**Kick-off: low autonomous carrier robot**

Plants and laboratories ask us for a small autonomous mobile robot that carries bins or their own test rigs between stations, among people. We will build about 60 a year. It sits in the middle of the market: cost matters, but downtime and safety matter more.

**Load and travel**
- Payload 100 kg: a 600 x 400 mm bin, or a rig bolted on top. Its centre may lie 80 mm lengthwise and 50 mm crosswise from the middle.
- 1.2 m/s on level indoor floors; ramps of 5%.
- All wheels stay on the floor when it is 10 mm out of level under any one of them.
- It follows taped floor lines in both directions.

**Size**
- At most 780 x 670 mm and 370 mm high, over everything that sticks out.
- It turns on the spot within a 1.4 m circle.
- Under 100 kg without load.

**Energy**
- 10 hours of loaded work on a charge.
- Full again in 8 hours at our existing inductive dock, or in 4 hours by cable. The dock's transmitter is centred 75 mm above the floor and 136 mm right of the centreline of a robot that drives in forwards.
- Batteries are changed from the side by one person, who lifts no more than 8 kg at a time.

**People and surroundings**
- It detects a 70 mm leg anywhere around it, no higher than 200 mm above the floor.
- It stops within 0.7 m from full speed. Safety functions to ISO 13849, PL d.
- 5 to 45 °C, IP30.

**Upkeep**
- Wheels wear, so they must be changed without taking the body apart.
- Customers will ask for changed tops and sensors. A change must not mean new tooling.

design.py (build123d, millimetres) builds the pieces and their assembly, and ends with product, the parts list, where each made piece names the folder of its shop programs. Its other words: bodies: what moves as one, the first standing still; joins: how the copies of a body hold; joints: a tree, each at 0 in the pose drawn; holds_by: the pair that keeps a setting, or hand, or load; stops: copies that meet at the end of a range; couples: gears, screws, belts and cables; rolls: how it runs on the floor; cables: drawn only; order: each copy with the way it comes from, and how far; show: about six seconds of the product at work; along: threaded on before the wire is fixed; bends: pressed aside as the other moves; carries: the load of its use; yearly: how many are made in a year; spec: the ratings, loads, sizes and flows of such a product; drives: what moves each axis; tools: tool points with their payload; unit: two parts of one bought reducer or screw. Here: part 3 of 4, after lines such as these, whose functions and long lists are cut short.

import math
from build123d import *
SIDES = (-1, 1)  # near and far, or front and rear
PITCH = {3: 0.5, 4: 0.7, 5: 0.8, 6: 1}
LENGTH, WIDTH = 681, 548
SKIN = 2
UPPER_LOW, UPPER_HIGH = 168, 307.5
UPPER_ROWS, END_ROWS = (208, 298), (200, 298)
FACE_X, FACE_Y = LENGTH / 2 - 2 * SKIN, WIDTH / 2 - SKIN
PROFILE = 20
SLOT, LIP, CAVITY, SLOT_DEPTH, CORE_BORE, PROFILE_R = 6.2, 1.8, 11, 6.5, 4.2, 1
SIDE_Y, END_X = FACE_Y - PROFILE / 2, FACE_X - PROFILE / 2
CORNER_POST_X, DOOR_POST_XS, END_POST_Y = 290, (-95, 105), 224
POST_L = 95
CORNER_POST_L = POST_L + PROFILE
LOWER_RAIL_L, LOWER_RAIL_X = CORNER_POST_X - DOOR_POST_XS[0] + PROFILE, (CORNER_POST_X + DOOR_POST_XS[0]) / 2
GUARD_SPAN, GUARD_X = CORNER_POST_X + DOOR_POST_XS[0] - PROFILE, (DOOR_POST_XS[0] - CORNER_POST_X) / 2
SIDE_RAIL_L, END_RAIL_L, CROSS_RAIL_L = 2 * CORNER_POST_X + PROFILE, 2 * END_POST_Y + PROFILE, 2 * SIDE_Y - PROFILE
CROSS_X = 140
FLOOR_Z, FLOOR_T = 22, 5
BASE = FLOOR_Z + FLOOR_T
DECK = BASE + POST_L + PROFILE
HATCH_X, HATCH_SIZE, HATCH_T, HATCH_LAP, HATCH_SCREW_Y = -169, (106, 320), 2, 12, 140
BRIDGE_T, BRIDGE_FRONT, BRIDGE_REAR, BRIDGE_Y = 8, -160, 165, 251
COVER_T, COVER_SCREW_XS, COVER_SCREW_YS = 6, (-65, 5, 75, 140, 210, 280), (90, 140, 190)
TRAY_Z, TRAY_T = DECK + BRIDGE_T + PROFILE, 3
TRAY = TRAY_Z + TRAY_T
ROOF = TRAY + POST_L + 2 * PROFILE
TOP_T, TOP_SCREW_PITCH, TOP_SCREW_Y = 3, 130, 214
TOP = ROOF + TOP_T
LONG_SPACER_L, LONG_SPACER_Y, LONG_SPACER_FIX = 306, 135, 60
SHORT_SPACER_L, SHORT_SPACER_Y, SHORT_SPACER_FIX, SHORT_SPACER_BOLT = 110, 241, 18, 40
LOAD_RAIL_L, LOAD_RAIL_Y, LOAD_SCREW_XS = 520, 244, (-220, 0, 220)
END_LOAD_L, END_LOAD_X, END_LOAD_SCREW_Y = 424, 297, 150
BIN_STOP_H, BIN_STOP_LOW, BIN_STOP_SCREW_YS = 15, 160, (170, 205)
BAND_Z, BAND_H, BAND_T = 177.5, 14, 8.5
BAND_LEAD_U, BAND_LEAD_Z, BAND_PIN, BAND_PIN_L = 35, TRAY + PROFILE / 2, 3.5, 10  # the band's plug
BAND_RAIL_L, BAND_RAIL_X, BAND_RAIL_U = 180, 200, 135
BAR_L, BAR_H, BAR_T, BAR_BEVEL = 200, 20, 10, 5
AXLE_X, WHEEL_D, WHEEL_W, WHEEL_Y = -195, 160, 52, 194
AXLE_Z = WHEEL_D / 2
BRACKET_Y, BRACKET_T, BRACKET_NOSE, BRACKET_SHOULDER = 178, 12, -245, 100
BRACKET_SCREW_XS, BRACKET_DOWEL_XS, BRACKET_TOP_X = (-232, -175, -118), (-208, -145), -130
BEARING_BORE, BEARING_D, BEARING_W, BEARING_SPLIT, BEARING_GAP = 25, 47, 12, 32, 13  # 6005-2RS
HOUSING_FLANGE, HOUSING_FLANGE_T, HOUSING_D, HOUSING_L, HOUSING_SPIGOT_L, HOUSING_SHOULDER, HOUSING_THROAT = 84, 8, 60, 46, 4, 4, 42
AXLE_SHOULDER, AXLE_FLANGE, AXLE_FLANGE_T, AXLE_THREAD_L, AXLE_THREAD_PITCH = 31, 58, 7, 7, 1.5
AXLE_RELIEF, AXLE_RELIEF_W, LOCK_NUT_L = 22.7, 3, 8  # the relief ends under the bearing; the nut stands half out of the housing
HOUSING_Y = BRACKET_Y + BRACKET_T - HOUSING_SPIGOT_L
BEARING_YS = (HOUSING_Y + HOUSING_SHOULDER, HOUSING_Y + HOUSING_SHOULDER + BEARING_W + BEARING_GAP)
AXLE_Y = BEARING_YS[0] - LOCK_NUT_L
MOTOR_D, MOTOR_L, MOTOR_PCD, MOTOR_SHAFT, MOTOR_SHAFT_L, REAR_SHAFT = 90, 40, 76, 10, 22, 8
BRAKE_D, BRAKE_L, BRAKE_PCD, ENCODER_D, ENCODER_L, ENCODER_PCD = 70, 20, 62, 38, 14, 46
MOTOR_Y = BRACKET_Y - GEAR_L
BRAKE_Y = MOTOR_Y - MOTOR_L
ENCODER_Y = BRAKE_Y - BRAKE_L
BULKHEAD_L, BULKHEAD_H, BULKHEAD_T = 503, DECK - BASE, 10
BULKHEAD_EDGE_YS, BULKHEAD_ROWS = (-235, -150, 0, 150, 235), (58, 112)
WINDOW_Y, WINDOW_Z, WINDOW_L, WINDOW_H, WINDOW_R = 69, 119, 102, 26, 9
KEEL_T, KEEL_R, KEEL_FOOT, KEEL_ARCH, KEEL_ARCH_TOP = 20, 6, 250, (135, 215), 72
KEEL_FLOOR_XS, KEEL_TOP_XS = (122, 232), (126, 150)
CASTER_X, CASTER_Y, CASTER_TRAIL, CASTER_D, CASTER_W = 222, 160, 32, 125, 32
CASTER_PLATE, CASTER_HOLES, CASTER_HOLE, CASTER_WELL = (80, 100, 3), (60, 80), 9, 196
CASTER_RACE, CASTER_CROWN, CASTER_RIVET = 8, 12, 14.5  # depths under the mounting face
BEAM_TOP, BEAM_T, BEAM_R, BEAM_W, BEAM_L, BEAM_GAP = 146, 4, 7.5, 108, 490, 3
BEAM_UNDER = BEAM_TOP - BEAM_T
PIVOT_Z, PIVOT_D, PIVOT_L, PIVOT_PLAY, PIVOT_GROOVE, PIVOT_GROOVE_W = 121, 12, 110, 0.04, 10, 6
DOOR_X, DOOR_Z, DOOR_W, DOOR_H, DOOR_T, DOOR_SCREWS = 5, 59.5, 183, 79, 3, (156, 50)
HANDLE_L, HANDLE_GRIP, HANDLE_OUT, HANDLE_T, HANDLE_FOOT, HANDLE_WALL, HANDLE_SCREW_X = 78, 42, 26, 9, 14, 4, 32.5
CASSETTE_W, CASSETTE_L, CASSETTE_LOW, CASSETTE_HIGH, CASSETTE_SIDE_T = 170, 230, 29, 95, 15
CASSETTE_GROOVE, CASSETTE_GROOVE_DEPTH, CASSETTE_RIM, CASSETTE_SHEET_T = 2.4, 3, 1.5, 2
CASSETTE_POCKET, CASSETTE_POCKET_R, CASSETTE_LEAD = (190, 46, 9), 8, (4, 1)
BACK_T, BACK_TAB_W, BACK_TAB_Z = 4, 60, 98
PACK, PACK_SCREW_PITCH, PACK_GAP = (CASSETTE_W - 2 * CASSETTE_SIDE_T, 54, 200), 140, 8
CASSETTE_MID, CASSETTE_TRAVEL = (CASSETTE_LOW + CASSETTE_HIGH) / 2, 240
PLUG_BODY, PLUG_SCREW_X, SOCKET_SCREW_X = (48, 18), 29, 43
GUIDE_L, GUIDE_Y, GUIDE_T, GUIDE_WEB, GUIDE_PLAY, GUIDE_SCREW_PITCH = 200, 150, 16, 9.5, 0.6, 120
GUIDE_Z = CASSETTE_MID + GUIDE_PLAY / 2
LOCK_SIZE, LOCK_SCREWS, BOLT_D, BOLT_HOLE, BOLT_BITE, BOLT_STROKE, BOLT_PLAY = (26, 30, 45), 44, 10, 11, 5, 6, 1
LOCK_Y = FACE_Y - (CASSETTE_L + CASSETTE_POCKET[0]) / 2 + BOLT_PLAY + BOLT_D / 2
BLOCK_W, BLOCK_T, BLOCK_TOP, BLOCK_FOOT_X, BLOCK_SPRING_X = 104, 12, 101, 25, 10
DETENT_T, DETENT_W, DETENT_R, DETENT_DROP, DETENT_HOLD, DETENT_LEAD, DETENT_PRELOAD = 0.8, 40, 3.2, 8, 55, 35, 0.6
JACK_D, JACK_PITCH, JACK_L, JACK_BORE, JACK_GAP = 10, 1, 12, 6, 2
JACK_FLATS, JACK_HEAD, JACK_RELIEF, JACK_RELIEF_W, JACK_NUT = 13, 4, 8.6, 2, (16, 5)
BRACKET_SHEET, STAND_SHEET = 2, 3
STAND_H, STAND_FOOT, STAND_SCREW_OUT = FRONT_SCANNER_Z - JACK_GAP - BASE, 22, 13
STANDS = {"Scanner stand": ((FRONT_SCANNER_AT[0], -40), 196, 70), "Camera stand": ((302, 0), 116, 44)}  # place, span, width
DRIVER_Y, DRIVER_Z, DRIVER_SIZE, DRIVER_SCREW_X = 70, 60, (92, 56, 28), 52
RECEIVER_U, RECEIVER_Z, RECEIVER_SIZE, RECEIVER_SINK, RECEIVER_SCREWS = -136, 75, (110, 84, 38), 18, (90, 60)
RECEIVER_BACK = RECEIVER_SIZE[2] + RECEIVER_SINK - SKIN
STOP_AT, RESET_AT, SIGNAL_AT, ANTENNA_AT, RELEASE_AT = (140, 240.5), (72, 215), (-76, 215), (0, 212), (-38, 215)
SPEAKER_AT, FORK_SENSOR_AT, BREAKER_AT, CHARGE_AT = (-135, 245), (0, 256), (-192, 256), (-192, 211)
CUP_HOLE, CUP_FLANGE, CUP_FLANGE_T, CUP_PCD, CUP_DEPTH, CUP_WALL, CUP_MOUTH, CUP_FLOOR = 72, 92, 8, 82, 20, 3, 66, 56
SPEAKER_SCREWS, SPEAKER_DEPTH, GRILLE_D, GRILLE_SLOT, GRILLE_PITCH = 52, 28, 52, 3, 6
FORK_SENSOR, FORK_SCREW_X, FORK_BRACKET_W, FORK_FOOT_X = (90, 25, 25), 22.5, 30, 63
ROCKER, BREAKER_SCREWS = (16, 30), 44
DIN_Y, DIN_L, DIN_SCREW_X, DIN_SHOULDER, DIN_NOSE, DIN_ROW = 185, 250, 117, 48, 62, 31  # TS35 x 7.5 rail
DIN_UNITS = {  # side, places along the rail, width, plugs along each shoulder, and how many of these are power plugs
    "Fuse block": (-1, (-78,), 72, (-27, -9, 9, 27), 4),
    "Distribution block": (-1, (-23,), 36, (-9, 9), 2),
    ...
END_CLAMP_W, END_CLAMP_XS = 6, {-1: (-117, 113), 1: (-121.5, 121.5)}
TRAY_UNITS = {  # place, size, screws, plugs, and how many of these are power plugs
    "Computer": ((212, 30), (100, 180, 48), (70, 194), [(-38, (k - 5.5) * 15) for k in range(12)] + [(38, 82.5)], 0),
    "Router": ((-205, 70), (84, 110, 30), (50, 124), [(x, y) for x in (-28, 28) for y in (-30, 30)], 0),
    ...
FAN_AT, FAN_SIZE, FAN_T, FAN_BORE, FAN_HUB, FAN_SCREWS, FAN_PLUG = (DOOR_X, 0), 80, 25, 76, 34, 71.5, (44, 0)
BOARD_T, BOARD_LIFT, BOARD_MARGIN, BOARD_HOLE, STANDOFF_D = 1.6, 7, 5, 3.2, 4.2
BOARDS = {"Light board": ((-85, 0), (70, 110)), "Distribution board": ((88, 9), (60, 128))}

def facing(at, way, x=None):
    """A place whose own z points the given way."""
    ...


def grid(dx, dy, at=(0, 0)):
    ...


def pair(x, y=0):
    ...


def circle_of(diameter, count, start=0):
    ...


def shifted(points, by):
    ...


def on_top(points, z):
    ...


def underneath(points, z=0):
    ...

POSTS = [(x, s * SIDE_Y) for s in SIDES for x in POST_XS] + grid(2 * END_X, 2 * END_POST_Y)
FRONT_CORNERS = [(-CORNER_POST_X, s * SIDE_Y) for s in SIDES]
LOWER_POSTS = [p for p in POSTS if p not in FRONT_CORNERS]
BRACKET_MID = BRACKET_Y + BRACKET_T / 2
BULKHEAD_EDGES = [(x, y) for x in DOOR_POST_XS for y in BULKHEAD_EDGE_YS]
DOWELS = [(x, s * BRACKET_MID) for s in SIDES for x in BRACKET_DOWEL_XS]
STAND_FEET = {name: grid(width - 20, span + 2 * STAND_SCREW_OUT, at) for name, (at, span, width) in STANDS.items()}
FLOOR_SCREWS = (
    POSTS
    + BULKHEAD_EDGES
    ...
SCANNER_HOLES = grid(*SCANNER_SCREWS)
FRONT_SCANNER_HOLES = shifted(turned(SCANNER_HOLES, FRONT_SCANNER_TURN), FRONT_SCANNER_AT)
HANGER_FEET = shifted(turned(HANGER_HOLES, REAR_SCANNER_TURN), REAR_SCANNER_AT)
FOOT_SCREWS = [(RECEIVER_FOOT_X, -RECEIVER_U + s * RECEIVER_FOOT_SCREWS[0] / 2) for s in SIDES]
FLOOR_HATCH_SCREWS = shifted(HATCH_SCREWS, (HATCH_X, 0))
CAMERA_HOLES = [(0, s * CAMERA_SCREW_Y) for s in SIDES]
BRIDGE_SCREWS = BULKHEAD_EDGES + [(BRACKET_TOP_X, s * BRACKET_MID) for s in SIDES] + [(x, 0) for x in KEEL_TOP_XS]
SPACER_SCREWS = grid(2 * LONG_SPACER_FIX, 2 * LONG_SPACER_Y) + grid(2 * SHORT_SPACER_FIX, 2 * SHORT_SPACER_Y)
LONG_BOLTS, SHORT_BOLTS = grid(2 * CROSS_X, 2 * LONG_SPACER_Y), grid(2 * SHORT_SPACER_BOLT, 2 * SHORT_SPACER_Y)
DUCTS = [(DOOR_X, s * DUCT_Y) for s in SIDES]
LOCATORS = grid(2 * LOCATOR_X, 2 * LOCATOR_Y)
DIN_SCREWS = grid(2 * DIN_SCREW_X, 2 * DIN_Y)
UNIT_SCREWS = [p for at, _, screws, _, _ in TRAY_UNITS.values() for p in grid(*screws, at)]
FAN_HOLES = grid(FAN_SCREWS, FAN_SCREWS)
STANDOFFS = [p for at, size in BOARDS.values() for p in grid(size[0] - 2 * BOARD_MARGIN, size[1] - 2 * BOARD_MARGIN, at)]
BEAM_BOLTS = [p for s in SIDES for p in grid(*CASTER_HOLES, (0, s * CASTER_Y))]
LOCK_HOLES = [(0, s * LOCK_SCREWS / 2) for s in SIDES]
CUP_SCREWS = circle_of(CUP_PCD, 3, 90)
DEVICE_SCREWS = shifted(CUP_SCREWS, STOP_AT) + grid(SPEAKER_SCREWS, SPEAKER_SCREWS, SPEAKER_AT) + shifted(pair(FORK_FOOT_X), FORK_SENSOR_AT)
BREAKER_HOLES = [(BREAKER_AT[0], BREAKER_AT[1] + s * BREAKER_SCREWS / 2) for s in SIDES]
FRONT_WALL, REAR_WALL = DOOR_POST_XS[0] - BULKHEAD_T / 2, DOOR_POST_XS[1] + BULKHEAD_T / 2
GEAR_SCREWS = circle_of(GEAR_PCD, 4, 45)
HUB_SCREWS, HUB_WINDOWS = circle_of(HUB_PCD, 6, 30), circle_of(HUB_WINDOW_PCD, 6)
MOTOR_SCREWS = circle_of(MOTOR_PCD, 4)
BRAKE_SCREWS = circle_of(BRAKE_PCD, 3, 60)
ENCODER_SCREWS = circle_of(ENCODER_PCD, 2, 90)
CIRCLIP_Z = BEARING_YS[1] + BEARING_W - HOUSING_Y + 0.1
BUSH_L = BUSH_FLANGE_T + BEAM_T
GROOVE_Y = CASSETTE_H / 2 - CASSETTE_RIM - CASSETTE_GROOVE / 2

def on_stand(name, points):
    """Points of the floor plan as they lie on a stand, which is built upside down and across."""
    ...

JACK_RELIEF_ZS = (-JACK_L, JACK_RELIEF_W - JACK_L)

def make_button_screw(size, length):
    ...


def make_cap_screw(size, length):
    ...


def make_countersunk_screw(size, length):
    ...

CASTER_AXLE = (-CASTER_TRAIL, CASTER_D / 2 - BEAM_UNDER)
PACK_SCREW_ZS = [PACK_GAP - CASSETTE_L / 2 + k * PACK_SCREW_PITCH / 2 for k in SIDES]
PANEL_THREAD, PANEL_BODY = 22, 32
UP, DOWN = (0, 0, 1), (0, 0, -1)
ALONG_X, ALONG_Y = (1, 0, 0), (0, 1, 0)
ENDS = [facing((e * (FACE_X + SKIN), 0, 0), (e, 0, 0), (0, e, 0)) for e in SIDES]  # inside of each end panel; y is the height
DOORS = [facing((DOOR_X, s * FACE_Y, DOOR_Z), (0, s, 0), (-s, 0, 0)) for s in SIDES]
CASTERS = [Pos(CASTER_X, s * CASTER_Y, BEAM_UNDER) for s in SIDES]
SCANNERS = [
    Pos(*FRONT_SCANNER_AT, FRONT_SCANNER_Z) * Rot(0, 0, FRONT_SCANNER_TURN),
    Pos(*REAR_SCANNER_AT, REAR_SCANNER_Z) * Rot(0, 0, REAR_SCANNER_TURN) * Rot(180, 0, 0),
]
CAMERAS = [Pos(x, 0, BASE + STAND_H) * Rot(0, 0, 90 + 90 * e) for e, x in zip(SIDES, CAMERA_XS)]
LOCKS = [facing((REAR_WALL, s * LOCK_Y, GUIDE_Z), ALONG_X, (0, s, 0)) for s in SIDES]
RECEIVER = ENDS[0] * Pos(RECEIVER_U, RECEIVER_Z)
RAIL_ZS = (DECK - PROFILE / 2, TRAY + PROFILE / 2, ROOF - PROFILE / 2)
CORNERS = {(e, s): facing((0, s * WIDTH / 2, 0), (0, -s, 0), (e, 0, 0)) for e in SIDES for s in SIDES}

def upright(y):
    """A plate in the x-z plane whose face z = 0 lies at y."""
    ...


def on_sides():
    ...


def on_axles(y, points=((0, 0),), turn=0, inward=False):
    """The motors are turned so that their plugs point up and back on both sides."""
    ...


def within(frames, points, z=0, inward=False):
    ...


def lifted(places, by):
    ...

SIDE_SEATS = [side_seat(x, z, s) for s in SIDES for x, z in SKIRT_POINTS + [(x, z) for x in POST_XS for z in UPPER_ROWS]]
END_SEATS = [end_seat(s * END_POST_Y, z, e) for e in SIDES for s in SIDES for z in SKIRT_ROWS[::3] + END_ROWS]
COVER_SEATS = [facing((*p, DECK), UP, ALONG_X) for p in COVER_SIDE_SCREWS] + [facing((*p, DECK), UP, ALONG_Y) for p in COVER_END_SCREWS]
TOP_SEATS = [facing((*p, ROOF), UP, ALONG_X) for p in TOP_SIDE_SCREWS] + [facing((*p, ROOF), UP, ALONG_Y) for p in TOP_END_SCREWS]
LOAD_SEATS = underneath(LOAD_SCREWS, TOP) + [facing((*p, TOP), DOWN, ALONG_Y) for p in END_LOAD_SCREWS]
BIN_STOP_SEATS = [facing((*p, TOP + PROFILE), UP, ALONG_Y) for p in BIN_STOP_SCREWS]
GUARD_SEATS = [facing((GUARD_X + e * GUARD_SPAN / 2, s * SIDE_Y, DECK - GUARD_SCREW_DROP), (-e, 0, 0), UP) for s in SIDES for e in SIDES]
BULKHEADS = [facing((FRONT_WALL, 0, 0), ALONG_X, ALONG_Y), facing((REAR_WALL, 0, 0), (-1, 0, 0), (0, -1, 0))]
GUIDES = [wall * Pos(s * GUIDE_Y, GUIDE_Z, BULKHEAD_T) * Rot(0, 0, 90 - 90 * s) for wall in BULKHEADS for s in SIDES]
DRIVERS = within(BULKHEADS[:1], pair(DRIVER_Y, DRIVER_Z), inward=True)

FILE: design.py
CASSETTE_SIDES = [door * facing((k * PACK[0] / 2, CASSETTE_MID - DOOR_Z, -CASSETTE_L / 2), (k, 0, 0), (0, 0, -k)) for door in DOORS for k in SIDES]
CASSETTE_BACKS = within(DOORS, [(0, 0)], -CASSETTE_L, inward=True)
SOCKETS = lifted(DOORS, BLOCK_T / 2 - FACE_Y)
LOAD_RAILS = [Pos(0, s * LOAD_RAIL_Y, TOP + PROFILE / 2) for s in SIDES]
END_LOAD_RAILS = [facing((e * END_LOAD_X, 0, TOP + PROFILE / 2), UP, ALONG_Y) for e in SIDES]
FORK_SENSORS = within(ENDS, [FORK_SENSOR_AT], SKIN - FORK_SENSOR[2])
STOP_BUTTONS = within(ENDS, [STOP_AT], -CUP_DEPTH)

PLACES = {
    "Floor plate": [Pos(0, 0, FLOOR_Z)],
    "Hatch cover": [Pos(HATCH_X, 0, FLOOR_Z - HATCH_T)],
    "Bridge plate": [Pos(0, 0, DECK)],
    "Front cover": [Pos(0, 0, DECK)],
    "Rear cover": [Pos(0, 0, DECK)],
    "Tray": [Pos(0, 0, TRAY_Z)],
    "Top plate": [Pos(0, 0, ROOF)],
    "Bulkhead": BULKHEADS,
    "Edge strip": within(BULKHEADS, pair(WINDOW_Y, WINDOW_Z)),
    "Keel": [upright(KEEL_T / 2)],
    "Socket block": [Pos(DOOR_X, 0, 0) * upright(BLOCK_T / 2)],

    "Post": [facing((*p, z + POST_L / 2), ALONG_X, UP) for z, posts in ((BASE, LOWER_POSTS), (TRAY + PROFILE, POSTS)) for p in posts],
    "Corner post": [facing((*p, BASE + CORNER_POST_L / 2), ALONG_X, UP) for p in FRONT_CORNERS],
    "Wheel guard": underneath([(GUARD_X, s * SIDE_Y) for s in SIDES], DECK),
    "Lower side rail": [Pos(LOWER_RAIL_X, s * SIDE_Y, RAIL_ZS[0]) for s in SIDES],
    "Tray side rail": [facing((0, s * SIDE_Y, RAIL_ZS[1]), (0, 0, s), ALONG_X) for s in SIDES],
    "Near top rail": [facing((0, -SIDE_Y, RAIL_ZS[2]), UP, (-1, 0, 0))],
    "Far top rail": [Pos(0, SIDE_Y, RAIL_ZS[2])],
    "End rail": [facing((e * END_X, 0, z), UP, ALONG_Y) for z in RAIL_ZS[::2] for e in SIDES],
    "Tray end rail": [facing((e * END_X, 0, RAIL_ZS[1]), UP, (0, e, 0)) for e in SIDES],
    "Cross rail": [facing((e * CROSS_X, 0, z), UP, ALONG_Y) for z in RAIL_ZS[1:] for e in SIDES],
    "Long spacer": [Pos(0, s * LONG_SPACER_Y, TRAY_Z - PROFILE / 2) for s in SIDES],
    "Short spacer": [Pos(0, s * SHORT_SPACER_Y, TRAY_Z - PROFILE / 2) for s in SIDES],
    "Cable duct": on_top(DUCTS, DECK),
    "Load rail": LOAD_RAILS,
    "End load rail": END_LOAD_RAILS,
    "Rail cap": [place * facing((e * LOAD_RAIL_L / 2, 0, 0), (e, 0, 0), ALONG_Y) for place in LOAD_RAILS for e in SIDES],
    "Wide rail cap": [place * facing((e * END_LOAD_L / 2, 0, 0), (e, 0, 0), ALONG_Y) for place in END_LOAD_RAILS for e in SIDES],
    "Locating post": on_top(LOCATORS, TOP),
    "Bin stop": [facing((0, 0, TOP + PROFILE + BIN_STOP_H * (e != s)), (0, 0, e * s), (e, 0, 0)) for e in SIDES for s in SIDES],
    "Front side panel": on_sides(),
    "Rear side panel": on_sides(),
    "Front lintel panel": on_sides(),
    "Rear lintel panel": on_sides(),
    "Corner panel A": [CORNERS[-1, -1], CORNERS[1, 1]],
    "Corner panel B": [CORNERS[-1, 1], CORNERS[1, -1]],
    "Front near upper panel": [CORNERS[-1, -1]],
    "Front far upper panel": [CORNERS[-1, 1]],
    "Rear near upper panel": [CORNERS[1, -1]],
    "Rear far upper panel": [CORNERS[1, 1]],
    "Front lower end panel": ENDS[:1],
    "Rear lower end panel": ENDS[1:],
    "Front upper end panel": ENDS[:1],
    "Rear upper end panel": ENDS[1:],
    "Light band": [Pos(0, 0, BAND_Z) * Rot(0, 0, 90 - 90 * e) for e in SIDES],
    "Band rail": [facing((e * BAND_RAIL_X, s * WIDTH / 2, BAND_Z), (0, s, 0), ALONG_X) for e in SIDES for s in SIDES] + within(ENDS, pair(BAND_RAIL_U, BAND_Z), SKIN),
    "Band socket": within(ENDS, [(BAND_LEAD_U, BAND_LEAD_Z)], -SKIN - PROFILE, inward=True),
    "Black bar": [facing((0, s * WIDTH / 2, UPPER_LOW + BAR_H / 2), (0, s, 0), (-s, 0, 0)) for s in SIDES],
    # drive units
    "Drive bracket": [upright(s * BRACKET_MID + BRACKET_T / 2) for s in SIDES],
    "Dowel": on_top(DOWELS, FLOOR_Z),
    "Bearing housing": on_axles(HOUSING_Y),
    "Bearing outer ring": [place for y in BEARING_YS for place in on_axles(y)],
    "Bearing inner ring": [place for y in BEARING_YS for place in on_axles(y)],
    "Inner spacer": on_axles(BEARING_YS[0] + BEARING_W),
    "Outer spacer": on_axles(BEARING_YS[0] + BEARING_W),
    "Circlip": on_axles(HOUSING_Y + CIRCLIP_Z),
    "Axle": on_axles(AXLE_Y),
    "Lock nut": on_axles(BEARING_YS[0]),
    "Wheel hub": on_axles(WHEEL_Y),
    "Tyre": on_axles(WHEEL_Y),
    "Hub screw": on_axles(WHEEL_Y + WHEEL_W, HUB_SCREWS),
    "Gearbox housing": on_axles(BRACKET_Y),
    "Gearbox output": on_axles(BRACKET_Y),
    "Gearbox input": on_axles(BRACKET_Y, turn=45),
    "Key": on_axles(BRACKET_Y),
    "Gearbox screw": on_axles(BRACKET_Y + BRACKET_T + HOUSING_FLANGE_T, GEAR_SCREWS),
    "Motor stator": on_axles(MOTOR_Y, turn=45),
    "Motor rotor": on_axles(MOTOR_Y, turn=45),
    "Motor screw": on_axles(MOTOR_Y + 6, MOTOR_SCREWS),
    "Brake body": on_axles(BRAKE_Y, turn=45),
    "Brake disc": on_axles(BRAKE_Y, turn=45),
    "Brake screw": on_axles(ENCODER_Y, BRAKE_SCREWS, 45, inward=True),
    "Encoder body": on_axles(ENCODER_Y, turn=45),
    "Encoder disc": on_axles(ENCODER_Y, turn=45),
    "Encoder screw": on_axles(ENCODER_Y - 3, ENCODER_SCREWS, 45, inward=True),
    "Motor driver": DRIVERS,
    "Driver screw": within(DRIVERS, pair(DRIVER_SCREW_X), 3),
    # caster beam
    "Caster beam": underneath([(CASTER_X, 0)], BEAM_TOP),
    "Pivot bush": [facing((CASTER_X + e * (BEAM_W / 2 - BUSH_L), 0, PIVOT_Z), (e, 0, 0)) for e in SIDES],
    "Pivot pin": [facing((CASTER_X - PIVOT_L / 2, 0, PIVOT_Z), ALONG_X)],
    "Pivot set screw": [Pos(CASTER_X, 0, PIVOT_Z + PIVOT_GROOVE / 2 + 10)],
    "Caster plate": CASTERS,
    "Caster fork": CASTERS,
    "Caster wheel": [place * facing((CASTER_AXLE[0], 0, CASTER_AXLE[1]), ALONG_Y) for place in CASTERS],
    "Caster screw": underneath(shifted(BEAM_BOLTS, (CASTER_X, 0)), BEAM_UNDER - CASTER_PLATE[2]),
    "Buffer": underneath([((DOOR_POST_XS[1] + CORNER_POST_X) / 2, s * SIDE_Y) for s in SIDES], DECK - PROFILE),
    # cassettes
    "Cassette front": DOORS,
    "Handle": [door * facing((0, HANDLE_T / 2, DOOR_T), (0, -1, 0), ALONG_X) for door in DOORS],
    "Handle screw": within(DOORS, pair(HANDLE_SCREW_X), inward=True),
    "Cassette side": CASSETTE_SIDES,
    "Cassette sheet": [Pos(DOOR_X, s * (FACE_Y - CASSETTE_L / 2), CASSETTE_MID + k * GROOVE_Y - CASSETTE_GROOVE / 2) for s in SIDES for k in SIDES],
    "Cassette back": CASSETTE_BACKS,
    "Cassette screw": within(DOORS, grid(*DOOR_SCREWS), DOOR_T) + within(CASSETTE_BACKS, grid(*DOOR_SCREWS), BACK_T),
    "Battery pack": within(DOORS, [(0, CASSETTE_MID - DOOR_Z)], -PACK_GAP),
    "Pack screw": within(CASSETTE_SIDES, pair(PACK_SCREW_PITCH / 2), CASSETTE_SIDE_T - CASSETTE_POCKET[2]),
    "Battery plug": lifted(CASSETTE_BACKS, BACK_T),
    "Plug screw": within(CASSETTE_BACKS, pair(PLUG_SCREW_X), BACK_T + 3),
    "Battery socket": SOCKETS,
    "Socket screw": within(SOCKETS, pair(SOCKET_SCREW_X), 3),
    "Cassette guide": GUIDES,
    "Guide screw": within(GUIDES, pair(GUIDE_SCREW_PITCH / 2), GUIDE_WEB - 0.1),
    "Cassette lock": LOCKS,
    "Lock bolt": LOCKS,
    "Lock screw": within(LOCKS, LOCK_HOLES, 3),
    "Detent spring": [facing((DOOR_X, 0, BLOCK_TOP), UP, ALONG_Y)],
    "Spring screw": on_top(shifted(pair(BLOCK_SPRING_X), (DOOR_X, 0)), BLOCK_TOP + DETENT_T),
    # sensors and charging
    "Safety scanner": SCANNERS,
    "Scanner window": SCANNERS,
    **{name: [facing((*at, BASE + STAND_H), DOWN, ALONG_Y)] for name, (at, _, _) in STANDS.items()},
    "Scanner hanger": lifted(SCANNERS[1:], -JACK_GAP - STAND_SHEET),
    "Levelling screw": within(SCANNERS, SCANNER_HOLES),
    "Levelling nut": within(SCANNERS, SCANNER_HOLES, -JACK_GAP - STAND_SHEET, inward=True),
    "Scanner screw": within(SCANNERS, SCANNER_HOLES, -JACK_L - JACK_HEAD, inward=True),
    "Foot screw": on_top(FOOT_SCREWS, BASE + BRACKET_SHEET),
    "Hanger screw": on_top(HANGER_FEET, TRAY + STAND_SHEET),
    "Line camera": CAMERAS,
    "Camera screw": within(CAMERAS, CAMERA_HOLES, -STAND_SHEET, inward=True),
    "Charging receiver": [RECEIVER],
    "Receiver heat sink": [RECEIVER],
    "Receiver bracket": within([RECEIVER], [(0, 0)], -RECEIVER_BACK, inward=True),
    "Receiver screw": within([RECEIVER], grid(*RECEIVER_SCREWS), -RECEIVER_BACK - BRACKET_SHEET, inward=True),
    # devices in the upper end panels
    "Stop button cup": within(ENDS, [STOP_AT]),
    "Cup insert": within(ENDS, shifted(CUP_SCREWS, STOP_AT)),
    "Emergency stop button": STOP_BUTTONS,
    "Reset button": within(ENDS, [RESET_AT], SKIN),
    "Signal unit": within(ENDS, [SIGNAL_AT], SKIN),
    "Antenna": within(ENDS, [ANTENNA_AT], SKIN),
    "Charge socket": within(ENDS[1:], [CHARGE_AT], SKIN),
    "Release switch": within(ENDS[1:], [RELEASE_AT], SKIN),
    "Panel nut": within(STOP_BUTTONS, [(0, 0)], -CUP_WALL, True) + within(ENDS, [RESET_AT, SIGNAL_AT, ANTENNA_AT], 0, True) + within(ENDS[1:], [CHARGE_AT, RELEASE_AT], 0, True),
    "Speaker": within(ENDS, [SPEAKER_AT]),
    "Fork sensor": FORK_SENSORS,
    "Fork sensor bracket": lifted(FORK_SENSORS, -BRACKET_SHEET),
    "Fork sensor screw": within(FORK_SENSORS, pair(FORK_SCREW_X), -BRACKET_SHEET, inward=True),
    "Clinch nut": within(ENDS, shifted(pair(FORK_FOOT_X), FORK_SENSOR_AT), -BRACKET_SHEET, inward=True),
    "Main breaker": within(ENDS[1:], [BREAKER_AT]),
    "Device screw": within(ENDS, DEVICE_SCREWS, SKIN) + within(ENDS[1:], BREAKER_HOLES, SKIN),
    # upper tray
    "DIN rail": [Pos(0, s * DIN_Y, TRAY) for s in SIDES],
    "DIN rail screw": on_top(DIN_SCREWS, TRAY + 1),
    **{name: [Pos(x, s * DIN_Y, TRAY) for x in xs] for name, (s, xs, *_) in DIN_UNITS.items()},
    "End clamp": [Pos(x, s * DIN_Y, TRAY) for s, xs in END_CLAMP_XS.items() for x in xs],
    **{name: [Pos(*at, TRAY)] for name, (at, *_) in TRAY_UNITS.items()},
    "Unit screw": on_top(UNIT_SCREWS, TRAY + 3),
    "Fan": on_top([FAN_AT], TRAY),
    "Fan screw": on_top(shifted(FAN_HOLES, FAN_AT), TRAY + FAN_T),
    **{name: [Pos(*at, TRAY + BOARD_LIFT)] for name, (at, _) in BOARDS.items()},
    "Standoff": on_top(STANDOFFS, TRAY_Z),
    "Board screw": on_top(STANDOFFS, TRAY + BOARD_LIFT + BOARD_T),
    # fasteners of the frame and the skin
    "Floor screw": underneath(FLOOR_SCREWS, FLOOR_Z + 0.1),
    "Bridge screw": on_top(BRIDGE_SCREWS, DECK + BRIDGE_T - 0.1),
    "Bulkhead screw": within(BULKHEADS[:1], [p for z in BULKHEAD_ROWS for p in pair(BRACKET_MID, z)], BULKHEAD_T - 0.1)
    + within(BULKHEADS[1:], [(0, z) for z in BULKHEAD_ROWS], BULKHEAD_T - 0.1),
    "Rail screw": on_top(LOWER_POSTS, DECK - SLOT_DEPTH) + on_top(POSTS, ROOF - SLOT_DEPTH)
    + [facing((x, y, z), (0, y, 0)) for z in RAIL_ZS[1:] for x, y in grid(2 * CROSS_X, 2 * (FACE_Y - SLOT_DEPTH))],
    "Tray screw": underneath(POSTS, TRAY_Z),
    "Spacer screw": on_top(SPACER_SCREWS, TRAY_Z - SLOT_DEPTH),
    "Long support bolt": on_top(LONG_BOLTS, TRAY + PROFILE - SLOT_DEPTH),
    "Short support bolt": on_top(SHORT_BOLTS, TRAY),
    "Locating post screw": underneath(LOCATORS, ROOF),
    "Slot nut": SIDE_SEATS + END_SEATS + COVER_SEATS + TOP_SEATS + LOAD_SEATS + GUARD_SEATS + BIN_STOP_SEATS,
    "Guard screw": lifted(GUARD_SEATS, BRACKET_SHEET),
    "Hatch screw": underneath(FLOOR_HATCH_SCREWS, FLOOR_Z - HATCH_T),
    "Corner post screw": on_top(FRONT_CORNERS, DECK + COVER_T - 0.1),
    "Panel screw": lifted(SIDE_SEATS, SKIN),
    "End panel screw": lifted(END_SEATS, 2 * SKIN),
    "Cover screw": lifted(COVER_SEATS, COVER_T),
    "Top plate screw": lifted(TOP_SEATS, TOP_T),
    "Load rail screw": lifted(LOAD_SEATS, TOP_T),
    "Bin stop screw": lifted(BIN_STOP_SEATS, BIN_STOP_H),
}

# Size and length of each kind of screw
BUTTON_SCREWS = {
    "Panel screw": (4, 8), "End panel screw": (4, 10), "Cover screw": (4, 12), "Top plate screw": (4, 8), "Load rail screw": (4, 8),
    "Fan screw": (4, 30), "Driver screw": (4, 10), "Handle screw": (4, 10), "Cassette screw": (4, 12), "Pack screw": (4, 12),
    "Plug screw": (4, 8), "Socket screw": (4, 8), "Spring screw": (4, 8), "Camera screw": (4, 8), "Receiver screw": (4, 8),
    "Fork sensor screw": (3, 5), "Device screw": (4, 8), "DIN rail screw": (3, 5), "Unit screw": (3, 6), "Board screw": (3, 8),
    "Scanner screw": (5, 25), "Foot screw": (5, 8), "Locating post screw": (6, 10), "Guard screw": (4, 8), "Hatch screw": (4, 6),
    "Hanger screw": (5, 8), "Lock screw": (4, 10), "Bin stop screw": (4, 20),
}
CAP_SCREWS = {
    "Rail screw": (5, 25), "Spacer screw": (5, 20), "Long support bolt": (5, 45), "Short support bolt": (5, 30), "Gearbox screw": (5, 30),
    "Hub screw": (5, 12), "Motor screw": (4, 12), "Brake screw": (3, 25), "Encoder screw": (3, 8),
}
COUNTERSUNK_SCREWS = {"Floor screw": (5, 16), "Bridge screw": (5, 20), "Bulkhead screw": (5, 20), "Guide screw": (4, 16), "Corner post screw": (5, 16)}
TRAY_SCREW, CASTER_SCREW = (5, 35), (6, 8)
SCREW_KINDS = [("ISO7380", make_button_screw, BUTTON_SCREWS), ("ISO4762", make_cap_screw, CAP_SCREWS), ("ISO10642", make_countersunk_screw, COUNTERSUNK_SCREWS)]


def copies(name, piece):
    return [place * piece for place in PLACES[name]]


def screws(name):
    return next(copies(name, make(*sizes[name])) for _, make, sizes in SCREW_KINDS if name in sizes)


# ---------------------------------------------------------------- lists for the product


def every(*names, where=lambda p: True):
    return [f"{name}-{n}" for name in names for n, place in enumerate(PLACES[name], 1) if where(place.position)]


def place_of(copy):
    name, _, n = copy.rpartition("-")
    return PLACES[name][int(n) - 1]


def listed(vector):
    return [round(v, 3) for v in vector]


def put(names, way=UP, travel=60):
    return [{"put": names, "from": list(way), "travel": travel}]


def along(names, axis="z_axis", sign=1, travel=50):
    """Steps that bring each copy in along one of its own axes."""
    ways = {}
    for name in names:
        ways.setdefault(tuple(listed(getattr(place_of(name), axis).direction * sign)), []).append(name)
    return [step for way, some in ways.items() for step in put(some, way, travel)]


def group(name, steps, way, travel):
    return [{"group": name, "steps": steps}, *put(["@" + name], way, travel)]


def slot_nuts(where, travel=SIDE_RAIL_L):
    return along(every("Slot nut", where=where), "x_axis", travel=travel)


def screws_at(name, points):
    return along(every(name, where=lambda p: any(math.dist((p.X, p.Y), point) < 0.1 for point in points)))


def stood(names, feet):
    """Each copy is screwed from below while it is still held."""
    return [step for name, foot in zip(names, feet) for step in put([name], UP, 130) + screws_at("Floor screw", [foot])]


def scanner_steps(n):
    """The levelling screws go into the bracket with their nuts run back; they are set and locked when the robot stands on a level floor."""
    of = lambda name: every(name)[4 * n - 4 : 4 * n]
    steps = []
    for jack, nut in zip(of("Levelling screw"), of("Levelling nut")):
        steps += group(jack.lower(), put([jack]) + along([nut], sign=-1, travel=15), (DOWN, UP)[n - 1], 20)
    return steps + put([f"Safety scanner-{n}", f"Scanner window-{n}"], (UP, DOWN)[n - 1]) + along(of("Scanner screw"))


def stand_steps(n, name):
    this = lambda p: p.X * (2 * n - 3) > 0 and p.Z < DECK
    steps = [*put([f"{name}-1"]), *put([f"Line camera-{n}"]), *along(every("Camera screw", where=this))]
    if n == 1:
        steps += scanner_steps(1)
    return group(name.lower(), steps, UP, 100) + screws_at("Floor screw", STAND_FEET[name])


def drive_steps(s):
    side, out, inside = ("near", "far")[s > 0], (0, s, 0), (0, -s, 0)
    of = lambda *names: every(*names, where=lambda p: p.Y * s > 0)
    gearmotor = [
        *put(of("Gearbox housing", "Gearbox output", "Gearbox input")),
        *put(of("Key"), ALONG_X, 10),
        *put(of("Motor stator", "Motor rotor"), inside), *along(of("Motor screw"), travel=20),
        *put(of("Brake body", "Brake disc"), inside), *along(of("Brake screw")),
        *put(of("Encoder body", "Encoder disc"), inside), *along(of("Encoder screw")),
    ]
    rings = list(zip(of("Bearing outer ring"), of("Bearing inner ring")))
    unit = [
        *put(of("Bearing housing")),
        *put(list(rings[0]), out), *put(of("Outer spacer", "Inner spacer"), out), *put(list(rings[1]), out), *put(of("Circlip"), out),
        *put(of("Axle"), out), *put(of("Lock nut"), inside),
        *put(of("Drive bracket"), inside), *put(of("Dowel"), DOWN, 12),
        *group(f"{side} gearmotor", gearmotor, inside, 60), *along(of("Gearbox screw")),
    ]
    return group(f"{side} drive", unit, UP, 170)


def wheel_steps(s):
    """Drive wheel and caster go on when both boxes stand, and come off the same way."""
    side, out = ("near", "far")[s > 0], (0, s, 0)
    of = lambda *names: every(*names, where=lambda p: p.Y * s > 0)
    return [
        *group(f"{side} wheel", put(of("Wheel hub")) + put(of("Tyre"), out), out, 90), *along(of("Hub screw")),
        *put(of("Wheel guard"), out, 30), *along(of("Guard screw"), travel=20),
        *put(of("Caster plate", "Caster fork", "Caster wheel"), DOWN, 130), *along(of("Caster screw"), travel=130),
    ]


def beam_steps():
    return [
        *put(["Caster beam-1"]), *along(every("Pivot bush"), sign=-1, travel=15),
        *put(["Keel-1"], DOWN), *put(["Pivot pin-1"], ALONG_X, 120), *along(["Pivot set screw-1"]),
        *put(["Bulkhead-2"], (-1, 0, 0)), *along(every("Bulkhead screw", where=lambda p: p.X > 0)),
        *guide_steps(1),
        *[step for n in (1, 2) for step in put([f"Cassette lock-{n}", f"Lock bolt-{n}"], ALONG_X, 30)], *along(every("Lock screw")),
    ]


def guide_steps(end):
    this = lambda p: p.X * end > 0
    return [step for name in ("Edge strip", "Cassette guide", "Guide screw") for step in along(every(name, where=this), travel=20)]


def side_rail_steps(s):
    this = lambda p: p.Y * s > FACE_Y - 40
    side, of = ("near", "far")[s > 0], lambda *names: every(*names, where=lambda p: p.Y * s > 0)
    steps = [
        *put(every("Lower side rail", where=this)),
        *slot_nuts(lambda p: this(p) and p.X > -CORNER_POST_X + 1 and DECK - PROFILE <= round(p.Z) <= DECK),
        *put(of("Buffer"), ALONG_X, 200),
    ]
    return group(f"{side} side rail", steps, (0, s, 0), 60)


def tray_steps():
    return [
        *put(["Tray-1"]), *put(every("Standoff"), DOWN),
        *put(every("Tray side rail", "Tray end rail")), *put(every("Cross rail")[:2]), *along(every("Rail screw", where=lambda p: round(p.Z) == RAIL_ZS[1])),
        *put(every("Post")[len(LOWER_POSTS) :]), *along(every("Tray screw")), *slot_nuts(lambda p: round(p.Z) in (UPPER_ROWS[0], END_ROWS[0]), POST_L),
        *along(every("Band socket"), travel=26),
        *group("rear scanner", put(["Scanner hanger-1"]) + scanner_steps(2), UP, 100),
        *along(every("Hanger screw")), *put(every("DIN rail")), *along(every("DIN rail screw")), *put(every(*DIN_UNITS)), *put(every("End clamp")),
        *put(every(*TRAY_UNITS, *BOARDS, "Fan")), *along(every("Unit screw", "Board screw", "Fan screw")),
    ]


def end_panel_steps(e):
    end = ("Front", "Rear")[e > 0]
    of = lambda *names: every(*names, where=lambda p: p.X * e > 0)
    out, inside = (e, 0, 0), (-e, 0, 0)
    sensor = put(of("Fork sensor bracket")) + put(of("Clinch nut"), inside, 10) + put(of("Fork sensor"), out) + along(of("Fork sensor screw"))
    steps = [
        *put([f"{end} upper end panel-1"]),
        *group(f"{end.lower()} cup", put(of("Stop button cup")) + along(of("Cup insert")), inside, 40),
        *group(f"{end.lower()} fork sensor", sensor, inside, 40),
        *put(of("Speaker", "Main breaker"), inside), *along(of("Device screw")),
        *put(of("Emergency stop button", "Reset button", "Signal unit", "Antenna", "Charge socket", "Release switch"), out, 70), *along(of("Panel nut")),
    ]
    return group(f"{end.lower()} control panel", steps, out, 80)


def cassette_steps(s):
    """The leads are plugged into the pack while the top is open; the sheets then slide in from the front."""
    of = lambda *names: every(*names, where=lambda p: p.Y * s > 0)
    side, out, inside = ("near", "far")[s > 0], (0, s, 0), (0, -s, 0)
    screws_in = lambda front: along(every("Cassette screw", where=lambda p: p.Y * s > 0 and (abs(p.Y) > GUIDE_Y) == front))
    steps = [
        *put(of("Battery pack")), *along(of("Cassette side")), *along(of("Pack screw")),
        *put(of("Cassette back"), inside), *screws_in(False), *put(of("Battery plug"), inside), *along(of("Plug screw")),
        *put(of("Cassette sheet"), out, CASSETTE_L),
        *group(f"{side} cassette front", put(of("Cassette front")) + put(of("Handle"), out) + along(of("Handle screw")), out, 30), *screws_in(True),
    ]
    built, pushed = group(f"{side} cassette", steps, out, CASSETTE_TRAVEL + 30)
    return [built, {**pushed, "aside": {of("Lock bolt")[0]: [BOLT_STROKE, 0, 0]}}]


SIDE_PANELS = ["Front side panel", "Rear side panel", "Front lintel panel", "Rear lintel panel"]
CORNER_PANELS = ["Corner panel A", "Corner panel B"]
UPPER_PANELS = [f"{end} {side} upper panel" for end in ("Front", "Rear") for side in ("near", "far")]
ORDER = [
    *put(["Floor plate-1"]),
    *stand_steps(1, "Scanner stand"), *stand_steps(2, "Camera stand"),
    *group("receiver", put(["Receiver bracket-1"]) + put(["Charging receiver-1", "Receiver heat sink-1"], (-1, 0, 0)) + along(every("Receiver screw")), UP, 100),
    *along(every("Foot screw")),
    *drive_steps(-1), *drive_steps(1), *screws_at("Floor screw", [(x, s * BRACKET_MID) for s in SIDES for x in BRACKET_SCREW_XS]),
    *group("front bulkhead", put(["Bulkhead-1"]) + along(every("Motor driver")) + along(every("Driver screw")), ALONG_X, 60),
    *along(every("Bulkhead screw", where=lambda p: p.X < 0)), *guide_steps(-1),
    *group("caster beam", beam_steps(), UP, 170), *screws_at("Floor screw", BULKHEAD_EDGES + [(x, 0) for x in KEEL_FLOOR_XS]),
    *group("socket block", [
        *put(["Socket block-1"]), *along(every("Battery socket")), *along(every("Socket screw")), *put(["Detent spring-1"]), *along(every("Spring screw")),
    ], UP, 130),
    *screws_at("Floor screw", shifted(pair(BLOCK_FOOT_X), (DOOR_X, 0))),
    *stood(every("Post"), LOWER_POSTS), *stood(every("Corner post"), FRONT_CORNERS),
    *slot_nuts(lambda p: p.Z < DECK - PROFILE - 1 or (p.Z < DECK and round(p.X) == -CORNER_POST_X), CORNER_POST_L),
    *side_rail_steps(-1), *side_rail_steps(1),
    *along(every("End rail")[:1], "y_axis"), *along(every("End rail")[1:2], "y_axis", -1),
    *slot_nuts(lambda p: abs(p.X) > END_X - 1 and DECK - PROFILE <= round(p.Z) <= DECK), *along(every("Rail screw", where=lambda p: p.Z < DECK)),
    *put(["Bridge plate-1"]), *along(every("Bridge screw")),
    *put(every("Front cover", "Rear cover")), *along(every("Cover screw", "Corner post screw")),
    *put(every("Long spacer", "Short spacer", "Cable duct")), *along(every("Spacer screw")),
    *group("tray", tray_steps(), UP, 60), *along(every("Long support bolt", "Short support bolt"), travel=60),
    *put(every("Near top rail", "Far top rail") + every("End rail")[2:]), *slot_nuts(lambda p: UPPER_ROWS[1] <= round(p.Z) <= ROOF),
    *put(every("Cross rail")[2:]), *along(every("Rail screw", where=lambda p: p.Z > ROOF - PROFILE)),
    *wheel_steps(-1), *wheel_steps(1), *put(["Hatch cover-1"], DOWN), *along(every("Hatch screw")),
    *along(every(*CORNER_PANELS, *UPPER_PANELS), sign=-1, travel=80),
    *[step for s in SIDES for step in put(every(*SIDE_PANELS, where=lambda p: p.Y * s > 0), (0, s, 0))],
    *along(every("Panel screw")),
    *along(every("Front lower end panel", "Rear lower end panel")), *end_panel_steps(-1), *end_panel_steps(1), *along(every("End panel screw")),
    *group("top", [
        *put(["Top plate-1"]), *put(every("Load rail", "End load rail")), *slot_nuts(lambda p: round(p.Z) >= TOP), *along(every("Load rail screw")),
        *along(every("Rail cap", "Wide rail cap"), travel=12), *put(every("Locating post")), *along(every("Locating post screw")),
        *put(every("Bin stop")), *along(every("Bin stop screw")),
    ], UP, 60),
    *along(every("Top plate screw")),
    *along(every("Band rail")), *along(every("Light band"), "x_axis", travel=260), *along(every("Black bar")),
    *cassette_steps(-1), *cassette_steps(1),
]


def made(names, material, finish, **more):
    names = [names] if isinstance(names, str) else names
    return {name: {"folder": name.lower().replace(" ", "_"), "material": material, "finish": finish, **more} for name in names}

def bought(name, what, finish, grams=None, **more):
    return {name: {"bought": what, "finish": finish, **({"grams": grams} if grams else {}), **more}}


def thread(size, start, end, male=False, pitch=None):
    return {"male": male, "d": size, "pitch": pitch or PITCH[size], "from": listed(start), "to": listed(end)}


def threads(size, points, z0, z1, male=False, pitch=None):
    return [thread(size, (*p, z0), (*p, z1), male, pitch) for p in points]


EXTRUDED, MACHINED, ALUMINIUM_SHEET = "aluminium 6063-T6", "aluminium 6061-T6", "aluminium 5052-H32"
STEEL, STAINLESS, ACETAL = "mild steel S235", "stainless steel 304", "acetal (POM)"
BRIGHT, SATIN, GREY, DARK, BLACK = "aluminium", "#d9dbde steel", "#79818a steel", "#3a3e47 paint", "#1c1e21 paint"
ANODISED_BLACK = "#26292d anodised aluminium"
GEARBOX = "planetary gearbox 60, two stages, 20:1, 40 N m, spigot 50, shaft 14"
MOTOR = "flat brushless DC motor 90, 24 V 200 W 3000 rpm 0.64 N m, with Hall sensors"
BRAKE = "spring-applied brake 24 V 9 W 0.75 N m"
ENCODER = "safety encoder PL d, 1024 lines, 5 V: sine and cosine output for the monitor, incremental output for the driver"
CASTER = "swivel caster 125 x 32, ball race, polyurethane wheel, 150 kg"
SCANNER = "safety laser scanner 24 V 4 W, 270 degrees, PL d, with Ethernet"
CHARGER = "inductive charging receiver 29.4 V 10 A, 300 W"
LOCK = "solenoid latch 24 V 5 W, sprung bolt 10 x 6 with position switch, locked without current, holds 1000 N"
PANEL_MALE = [thread(PANEL_THREAD, (0, 0, 0), (0, 0, -14), True, 1)]

PIECES = {
    **made("Floor plate", STEEL, BLACK),
    **made("Bridge plate", MACHINED, ANODISED_BLACK),
    **made(["Front cover", "Rear cover", "Hatch cover"], ALUMINIUM_SHEET, BLACK),
    **made("Wheel guard", STEEL, BLACK),
    **made("Tray", STEEL, "zinc steel"),
    **made("Top plate", ALUMINIUM_SHEET, BRIGHT),
    **made(["Bulkhead", "Keel", "Socket block", "Drive bracket", "Bearing housing", "Wheel hub", "Cassette side", "Bin stop"], MACHINED, BRIGHT),
    **made(["Post", "Lower side rail", "Tray side rail", "Near top rail", "Far top rail", "End rail", "Tray end rail"], EXTRUDED, BRIGHT),
    **made(["Corner post", "Cross rail", "Short spacer", "Load rail", "End load rail"], EXTRUDED, BRIGHT),
    **made("Long spacer", EXTRUDED, ANODISED_BLACK),
    **made([*SIDE_PANELS, *CORNER_PANELS, "Front lower end panel", "Rear lower end panel"], STAINLESS, SATIN),
    **made([*UPPER_PANELS, "Front upper end panel", "Rear upper end panel"], STAINLESS, GREY),
    **made("Cable duct", ACETAL, "black plastic"),
    **made("Locating post", "stainless steel 303", "stainless steel"),
    **made("Black bar", "PA12", "#17181a plastic"),
    **made("Stop button cup", "PA12", "yellow plastic"),
    **made("Axle", "steel C45", "blackened steel", threads=[thread(BEARING_BORE, (0, 0, 0), (0, 0, AXLE_THREAD_L), True, AXLE_THREAD_PITCH)]),
    **made("Inner spacer", "steel C45", "blackened steel"),
    **made("Outer spacer", MACHINED, BRIGHT),
    **made("Caster beam", "structural steel S355", "#2b2e32 paint"),
    **made("Pivot bush", "phosphor bronze", "bronze"),
    **made("Pivot pin", "alloy steel 42CrMo4", "blackened steel"),
    **made("Cassette front", ALUMINIUM_SHEET, DARK),
    **made("Handle", MACHINED, DARK),
    **made("Cassette sheet", ALUMINIUM_SHEET, BRIGHT),
    **made("Cassette back", STEEL, "zinc steel"),
    **made("Cassette guide", ACETAL, "white plastic"),
    **made("Detent spring", "stainless spring steel 301", "stainless steel", flexible=True),
    **made(["Camera stand", "Receiver bracket", "Fork sensor bracket"], STEEL, "zinc steel"),
    **made("Scanner stand", STEEL, "zinc steel", threads=threads(JACK_D, on_stand("Scanner stand", FRONT_SCANNER_HOLES), 0, STAND_SHEET, pitch=JACK_PITCH)),
    **made("Scanner hanger", STEEL, "zinc steel", threads=threads(JACK_D, SCANNER_HOLES, 0, STAND_SHEET, pitch=JACK_PITCH)),
    **made("Levelling screw", "stainless steel 303", "stainless steel", threads=threads(JACK_D, [(0, 0)], 0, JACK_RELIEF_ZS[1], True, JACK_PITCH)),
    **made(BOARDS, "FR4", "green plastic"),
    **{name: {"bought": f"{norm} M{size}x{length}, thread lock", "finish": "stainless steel"} for norm, _, sizes in SCREW_KINDS for name, (size, length) in sizes.items()},
    **bought("Caster screw", "flanged button screw M6 x 8, thread lock", "blackened steel", 4, threads=threads(6, [(0, 0)], 0, -CASTER_SCREW[1], True)),
    **bought("Tray screw", "ultra-low head screw M5 x 35, thread lock", "stainless steel", 6, threads=threads(5, [(0, 0)], 0, -TRAY_SCREW[1], True)),
    **bought("Cassette screw", "ISO7380 M4x12, thread lock", "blackened steel"),
    **bought("Pivot set screw", "ISO4026 M5x10, thread lock", "blackened steel"),
    **bought("Levelling nut", "ISO4035 M10x1", "zinc steel"),
    **bought("Dowel", "ISO2338 5x12", "steel"),
    **bought("Cup insert", "INSERT M4x6", "brass"),
    **bought("Clinch nut", "CLINCH M4", "zinc steel"),
    **bought("Standoff", "STANDOFF M3x10", "zinc steel"),
    **bought("Bearing outer ring", "BEARING 6005", "steel"),
    **bought("Bearing inner ring", "BEARING 6005", "steel"),
    **bought("Slot nut", "T-slot nut M4 for slot 6, with spring ball", "zinc steel", 2, threads=threads(4, [(0, 0)], -0.5, -5)),
    **bought("Rail cap", "end cap for profile 20 x 20", "#4b4f54 plastic", 1, material="PA6"),
    **bought("Wide rail cap", "end cap for profile 20 x 40", "#4b4f54 plastic", 2, material="PA6"),
    **bought("Circlip", "circlip DIN 472 47 x 1.75", "blackened steel", 7, material="spring steel", flexible=True),
    **bought("Lock nut", "self-locking bearing nut M25 x 1.5", "zinc steel", 30, threads=[thread(BEARING_BORE, (0, 0, -1), (0, 0, -LOCK_NUT_L), pitch=AXLE_THREAD_PITCH)]),
    **bought("Key", "parallel key DIN 6885 A 5 x 5 x 20", "steel", 4),
    **bought("Light band", "LED neon strip 24 V 8 W, addressable colours, 14 x 8.5, with moulded-on plug", "#b4f2b4 plastic", 140, material="silicone"),
    **bought("Band rail", "self-adhesive snap rail for LED neon strip, 10 x 3.5, 180 long", "white plastic", 4, material="PVC"),
    **bought("Band socket", "push-in socket with lead, three contacts 24 V 2 A", "black plastic", 3, material="TPU"),
    **bought("Tyre", "press-on tyre 160/50-100, polyurethane on a steel band", "#232628 plastic", 1150),
    **bought("Gearbox housing", GEARBOX, "blackened steel", 750, threads=threads(5, GEAR_SCREWS, 0, -12)),
    **bought("Gearbox output", GEARBOX, "steel", 330),
    **bought("Gearbox input", GEARBOX, "steel", 120),
    **bought("Motor stator", MOTOR, BLACK, 720, threads=threads(4, circle_of(MOTOR_PCD, 4, 45), 0, -8) + threads(3, BRAKE_SCREWS, -MOTOR_L, 7 - MOTOR_L)),
    **bought("Motor rotor", MOTOR, "steel", 330),
    **bought("Brake body", BRAKE, "zinc steel", 390, threads=threads(3, ENCODER_SCREWS, -BRAKE_L, 7 - BRAKE_L)),
    **bought("Brake disc", BRAKE, "steel", 35),
    **bought("Encoder body", ENCODER, "black plastic", 20),
    **bought("Encoder disc", ENCODER, BRIGHT, 5),
    **bought("Motor driver", "brushless motor driver 24 V 10 A, 20 A peak, CANopen, two-channel inputs for safe stop 1 (SS1) and safe torque off", "#24508f paint", 260),
    **bought("Caster plate", CASTER, "zinc steel", 380),
    **bought("Caster fork", CASTER, "zinc steel", 340),
    **bought("Caster wheel", CASTER, "#141516 plastic", 480),
    **bought("Buffer", "buffer strip for slot 6, polyurethane 90 Shore A, 18 x 5, cut to length", "black rubber", 24, material="TPU"),
    **bought("Battery pack", "lithium-ion battery pack 25.2 V 25 Ah with 40 A fuse, protection board and thermistor; dead until its pilot contact closes", "#2a62b8 plastic", 3700,
             threads=[thread(4, (s * PACK[0] / 2, 0, z), (s * (PACK[0] / 2 - 8), 0, z)) for s in SIDES for z in PACK_SCREW_ZS]),
    **bought("Battery plug", "blind-mate drawer plug, 2 x 60 A and 4 signal contacts that mate last", "black plastic", 35),
    **bought("Battery socket", "blind-mate drawer socket, floating, 2 x 60 A and 4 signal contacts that mate last", "black plastic", 50),
    **bought("Cassette lock", LOCK, "zinc steel", 130),
    **bought("Lock bolt", LOCK, "steel", 35),
    **bought("Safety scanner", SCANNER, "#e8c11c paint", 560, threads=threads(5, SCANNER_HOLES, 0, 13)),
    **bought("Scanner window", SCANNER, "#0b0b0c plastic", 110),
    **bought("Line camera", "line-following camera with ring light, 90 degrees, PoE 4 W", BLACK, 130, threads=threads(4, CAMERA_HOLES, 0, 8)),
    **bought("Charging receiver", CHARGER, "black plastic", 620),
    **bought("Receiver heat sink", CHARGER, BRIGHT, 340, threads=threads(4, grid(*RECEIVER_SCREWS), -RECEIVER_BACK, 9 - RECEIVER_BACK)),
    **bought("Emergency stop button", "emergency stop button 40, two opening contacts 24 V 2 A", "red plastic", 45, threads=PANEL_MALE),
    **bought("Reset button", "illuminated push button 24 V", "blue plastic", 25, threads=PANEL_MALE),
    **bought("Signal unit", "LED beacon with buzzer 24 V 1 W", "orange plastic", 30, threads=PANEL_MALE),
    **bought("Antenna", "puck antenna 2.4 GHz", "black plastic", 35, threads=PANEL_MALE),
    **bought("Charge socket", "round charge socket with cap, 2 x 30 A and 2 pilot contacts", "black plastic", 35, threads=PANEL_MALE),
    **bought("Release switch", "selector switch 24 V 2 A, three positions, with two opening contacts", "black plastic", 35, threads=PANEL_MALE),
    **bought("Panel nut", "panel nut M22 x 1", "black plastic", 3, threads=[thread(PANEL_THREAD, (0, 0, 0), (0, 0, 4), pitch=1)]),
    **bought("Speaker", "loudspeaker 8 ohm 5 W", "black plastic", 110, threads=threads(4, grid(SPEAKER_SCREWS, SPEAKER_SCREWS), 0, -7)),
    **bought("Fork sensor", "depth camera, USB 5 V 3 W", BLACK, 75, threads=threads(3, pair(FORK_SCREW_X), 0, 4)),
    **bought("Main breaker", "main switch, rocker circuit breaker 32 V 40 A", "black plastic", 80, threads=threads(4, [(0, s * BREAKER_SCREWS / 2) for s in SIDES], 0, -8)),
    **bought("DIN rail", "DIN rail TS35 x 7.5, 250 long", "zinc steel", 85),
    **bought("End clamp", "snap-on end clamp for rail TS35, 6 wide", "#8b8f94 plastic", 6, material="PA6"),
    **bought("Edge strip", "self-adhesive edge strip 10 x 1, cut to length", "black rubber", 3, material="rubber EPDM"),
    **bought("Fuse block", "fuse block 60 A with negative bar, fuses 2 x 20 A, 2 x 25 A and 15 A", "#d5d5d0 plastic", 240),
    **bought("Distribution block", "two-pole distribution block 80 A with one fused way of 10 A", "#8b8f94 plastic", 90),
    **bought("Contactor", "DC contactor 40 A with mirror contact, coil 24 V 2 W", "#55595e plastic", 280),
    **bought("Converter", "DC/DC converter 18 to 33 V in, 24 V 120 W out", BRIGHT, 510),
    **bought("Safety controller", "safety controller 24 V 5 W, PL d", "#e8c11c plastic", 480),
    **bought("Speed monitor", "safe speed monitor for two axes, 24 V 3 W", "#e8c11c plastic", 180),
    **bought("Drive terminals", "signal terminal block 24 V 6 A for rail TS35", "#8b8f94 plastic", 60),
    **bought("Pack selector", "power-path switch for two packs, 33 V 60 A: ideal diodes, pre-charge, one-way charge input, CAN", BRIGHT, 420),
    **bought("Shunt regulator", "shunt regulator (brake chopper) for 24 V drives, clamps at 31 V, with resistor 1.5 ohm 50 W, thermal switch and ready contact", ANODISED_BLACK, 260),
    **bought("Fan", "axial fan 80 x 25, 24 V 4 W, 70 m3/h, with a mesh guard", "black plastic", 110),
    **bought("Release unit", "buffered supply (DC UPS) 24 V 2 A with four safety relay outputs", "#55595e plastic", 750),
    **bought("Audio amplifier", "audio amplifier 24 V, 2 x 5 W", "#55595e plastic", 120),
    **bought("Computer", "fanless industrial computer 24 V 25 W with CAN, RS-485, Ethernet and PoE", "#3d4146 paint", 1300),
    **bought("Router", "Wi-Fi router with industrial radio 24 V 5 W", "#24508f paint", 320),
}


def side_bodies(s):
    side = ("near", "far")[s > 0]
    of = lambda *names: every(*names, where=lambda p: p.Y * s > 0)
    return {
        f"{side} wheel": of("Axle", "Bearing inner ring", "Inner spacer", "Lock nut", "Key", "Gearbox output", "Wheel hub", "Tyre", "Hub screw"),
        f"{side} rotor": of("Motor rotor", "Gearbox input", "Brake disc", "Encoder disc"),
        f"{side} caster fork": of("Caster fork"),
        f"{side} caster wheel": of("Caster wheel"),
        f"{side} bolt": of("Lock bolt"),
        f"{side} cassette": of(
            "Cassette front", "Handle", "Handle screw", "Cassette side", "Cassette sheet", "Cassette back", "Cassette screw",
            "Battery pack", "Pack screw", "Battery plug", "Plug screw",
        ),
    }


def side_joints(s):
    side, n = ("near", "far")[s > 0], 1 + (s > 0)
    hinge = lambda name, on, moves, at, axis: {"name": f"{side} {name}", "type": "hinge", "on": on, "moves": f"{side} {moves}", "at": at, "axis": list(axis)}
    slide = lambda name, at, axis, way: {"name": f"{side} {name}", "type": "slide", "on": "chassis", "moves": f"{side} {name}", "at": at, "axis": list(axis), "range": [0, way]}
    return [
        hinge("wheel", "chassis", "wheel", [AXLE_X, s * (BEARING_YS[1] - BEARING_GAP / 2), AXLE_Z], ALONG_Y),
        hinge("rotor", "chassis", "rotor", [AXLE_X, s * (MOTOR_Y - MOTOR_L / 2), AXLE_Z], ALONG_Y),
        hinge("caster swivel", "beam", "caster fork", [CASTER_X, s * CASTER_Y, BEAM_UNDER - (CASTER_RACE + CASTER_CROWN) / 2], UP),
        hinge("caster wheel", f"{side} caster fork", "caster wheel", [CASTER_X - CASTER_TRAIL, s * CASTER_Y, CASTER_D / 2], ALONG_Y),
        slide("bolt", [REAR_WALL, s * LOCK_Y, GUIDE_Z], ALONG_X, BOLT_STROKE),
        {**slide("cassette", [DOOR_X, s * GUIDE_Y, CASSETTE_MID], (0, s, 0), CASSETTE_TRAVEL),
         "after": {f"{side} bolt": BOLT_STROKE}, "comes_out": True, "holds_by": ["Detent spring-1", f"Cassette back-{n}"]},
    ]


def joined(names, others, how):
    """Each copy with the other at its place in the list; one other may take them all."""
    return [[name, others[k * len(others) // len(names)], how] for k, name in enumerate(names)]


JOINS = [
    *joined(every("Tyre"), every("Wheel hub"), "press"),
    *joined(every("Dowel"), every("Drive bracket"), "press"),
    *joined(every("Pivot bush"), ["Caster beam-1"], "press"),
    *joined(every("Standoff"), ["Tray-1"], "press"),
    *joined(every("Clinch nut"), every("Fork sensor bracket"), "press"),
    *joined(every("Cup insert"), every("Stop button cup"), "press"),  # knurled and set with heat
    *joined(every("Rail cap"), every("Load rail"), "press"),  # the pegs of all caps are ribbed
    *joined(every("Wide rail cap"), every("End load rail"), "press"),
    *joined(every("Band socket"), every("Tray end rail"), "press"),
    *joined(every("Black bar"), every("Tray side rail"), "snap"),  # the barbs are ramped both ways, so a hand pulls a bar off
    *[[name, f"DIN rail-{1 + (place_of(name).position.Y > 0)}", "snap"] for name in every(*DIN_UNITS, "End clamp")],
    *joined(every("Edge strip"), every("Bulkhead"), "glue"),
    # Each rail sticks to one panel only; a band is pulled off its rails and out of its socket before a panel comes off
    *joined(every("Band rail")[:4], every(*UPPER_PANELS), "glue"),
    *joined(every("Band rail")[4:], every("Front upper end panel", "Rear upper end panel"), "glue"),
    *joined(every("Band rail")[4:], every("Light band"), "snap"),
]


# ---------------------------------------------------------------- harness

BEND = 3.2  # bend radius in cable diameters
PLUS, MINUS, POWER, SIGNAL, DATA, SAFETY = "red rubber", "black rubber", "orange rubber", "grey rubber", "green rubber", "yellow rubber"


def cable(d, finish, corners, body="chassis"):
    """Straight runs between the corners, joined by round bends."""
    points = [Vector(p) for p in corners]
    points = [p for k, p in enumerate(points) if k == 0 or (p - points[k - 1]).length > 0.01]
    ways = [(b - a).normalized() for a, b in zip(points, points[1:])]
    through = [(points[0], ways[0])]
    for p, u, v in zip(points[1:], ways, ways[1:]):
        if (reach := BEND * d * math.tan(math.radians(u.get_angle(v)) / 2)) > 0.01:
            through += [(p - u * reach, u), (p + v * reach, v)]
    return {"d": d, "finish": finish, "through": [[body, listed(p), listed(way)] for p, way in through + [(points[-1], ways[-1])]]}
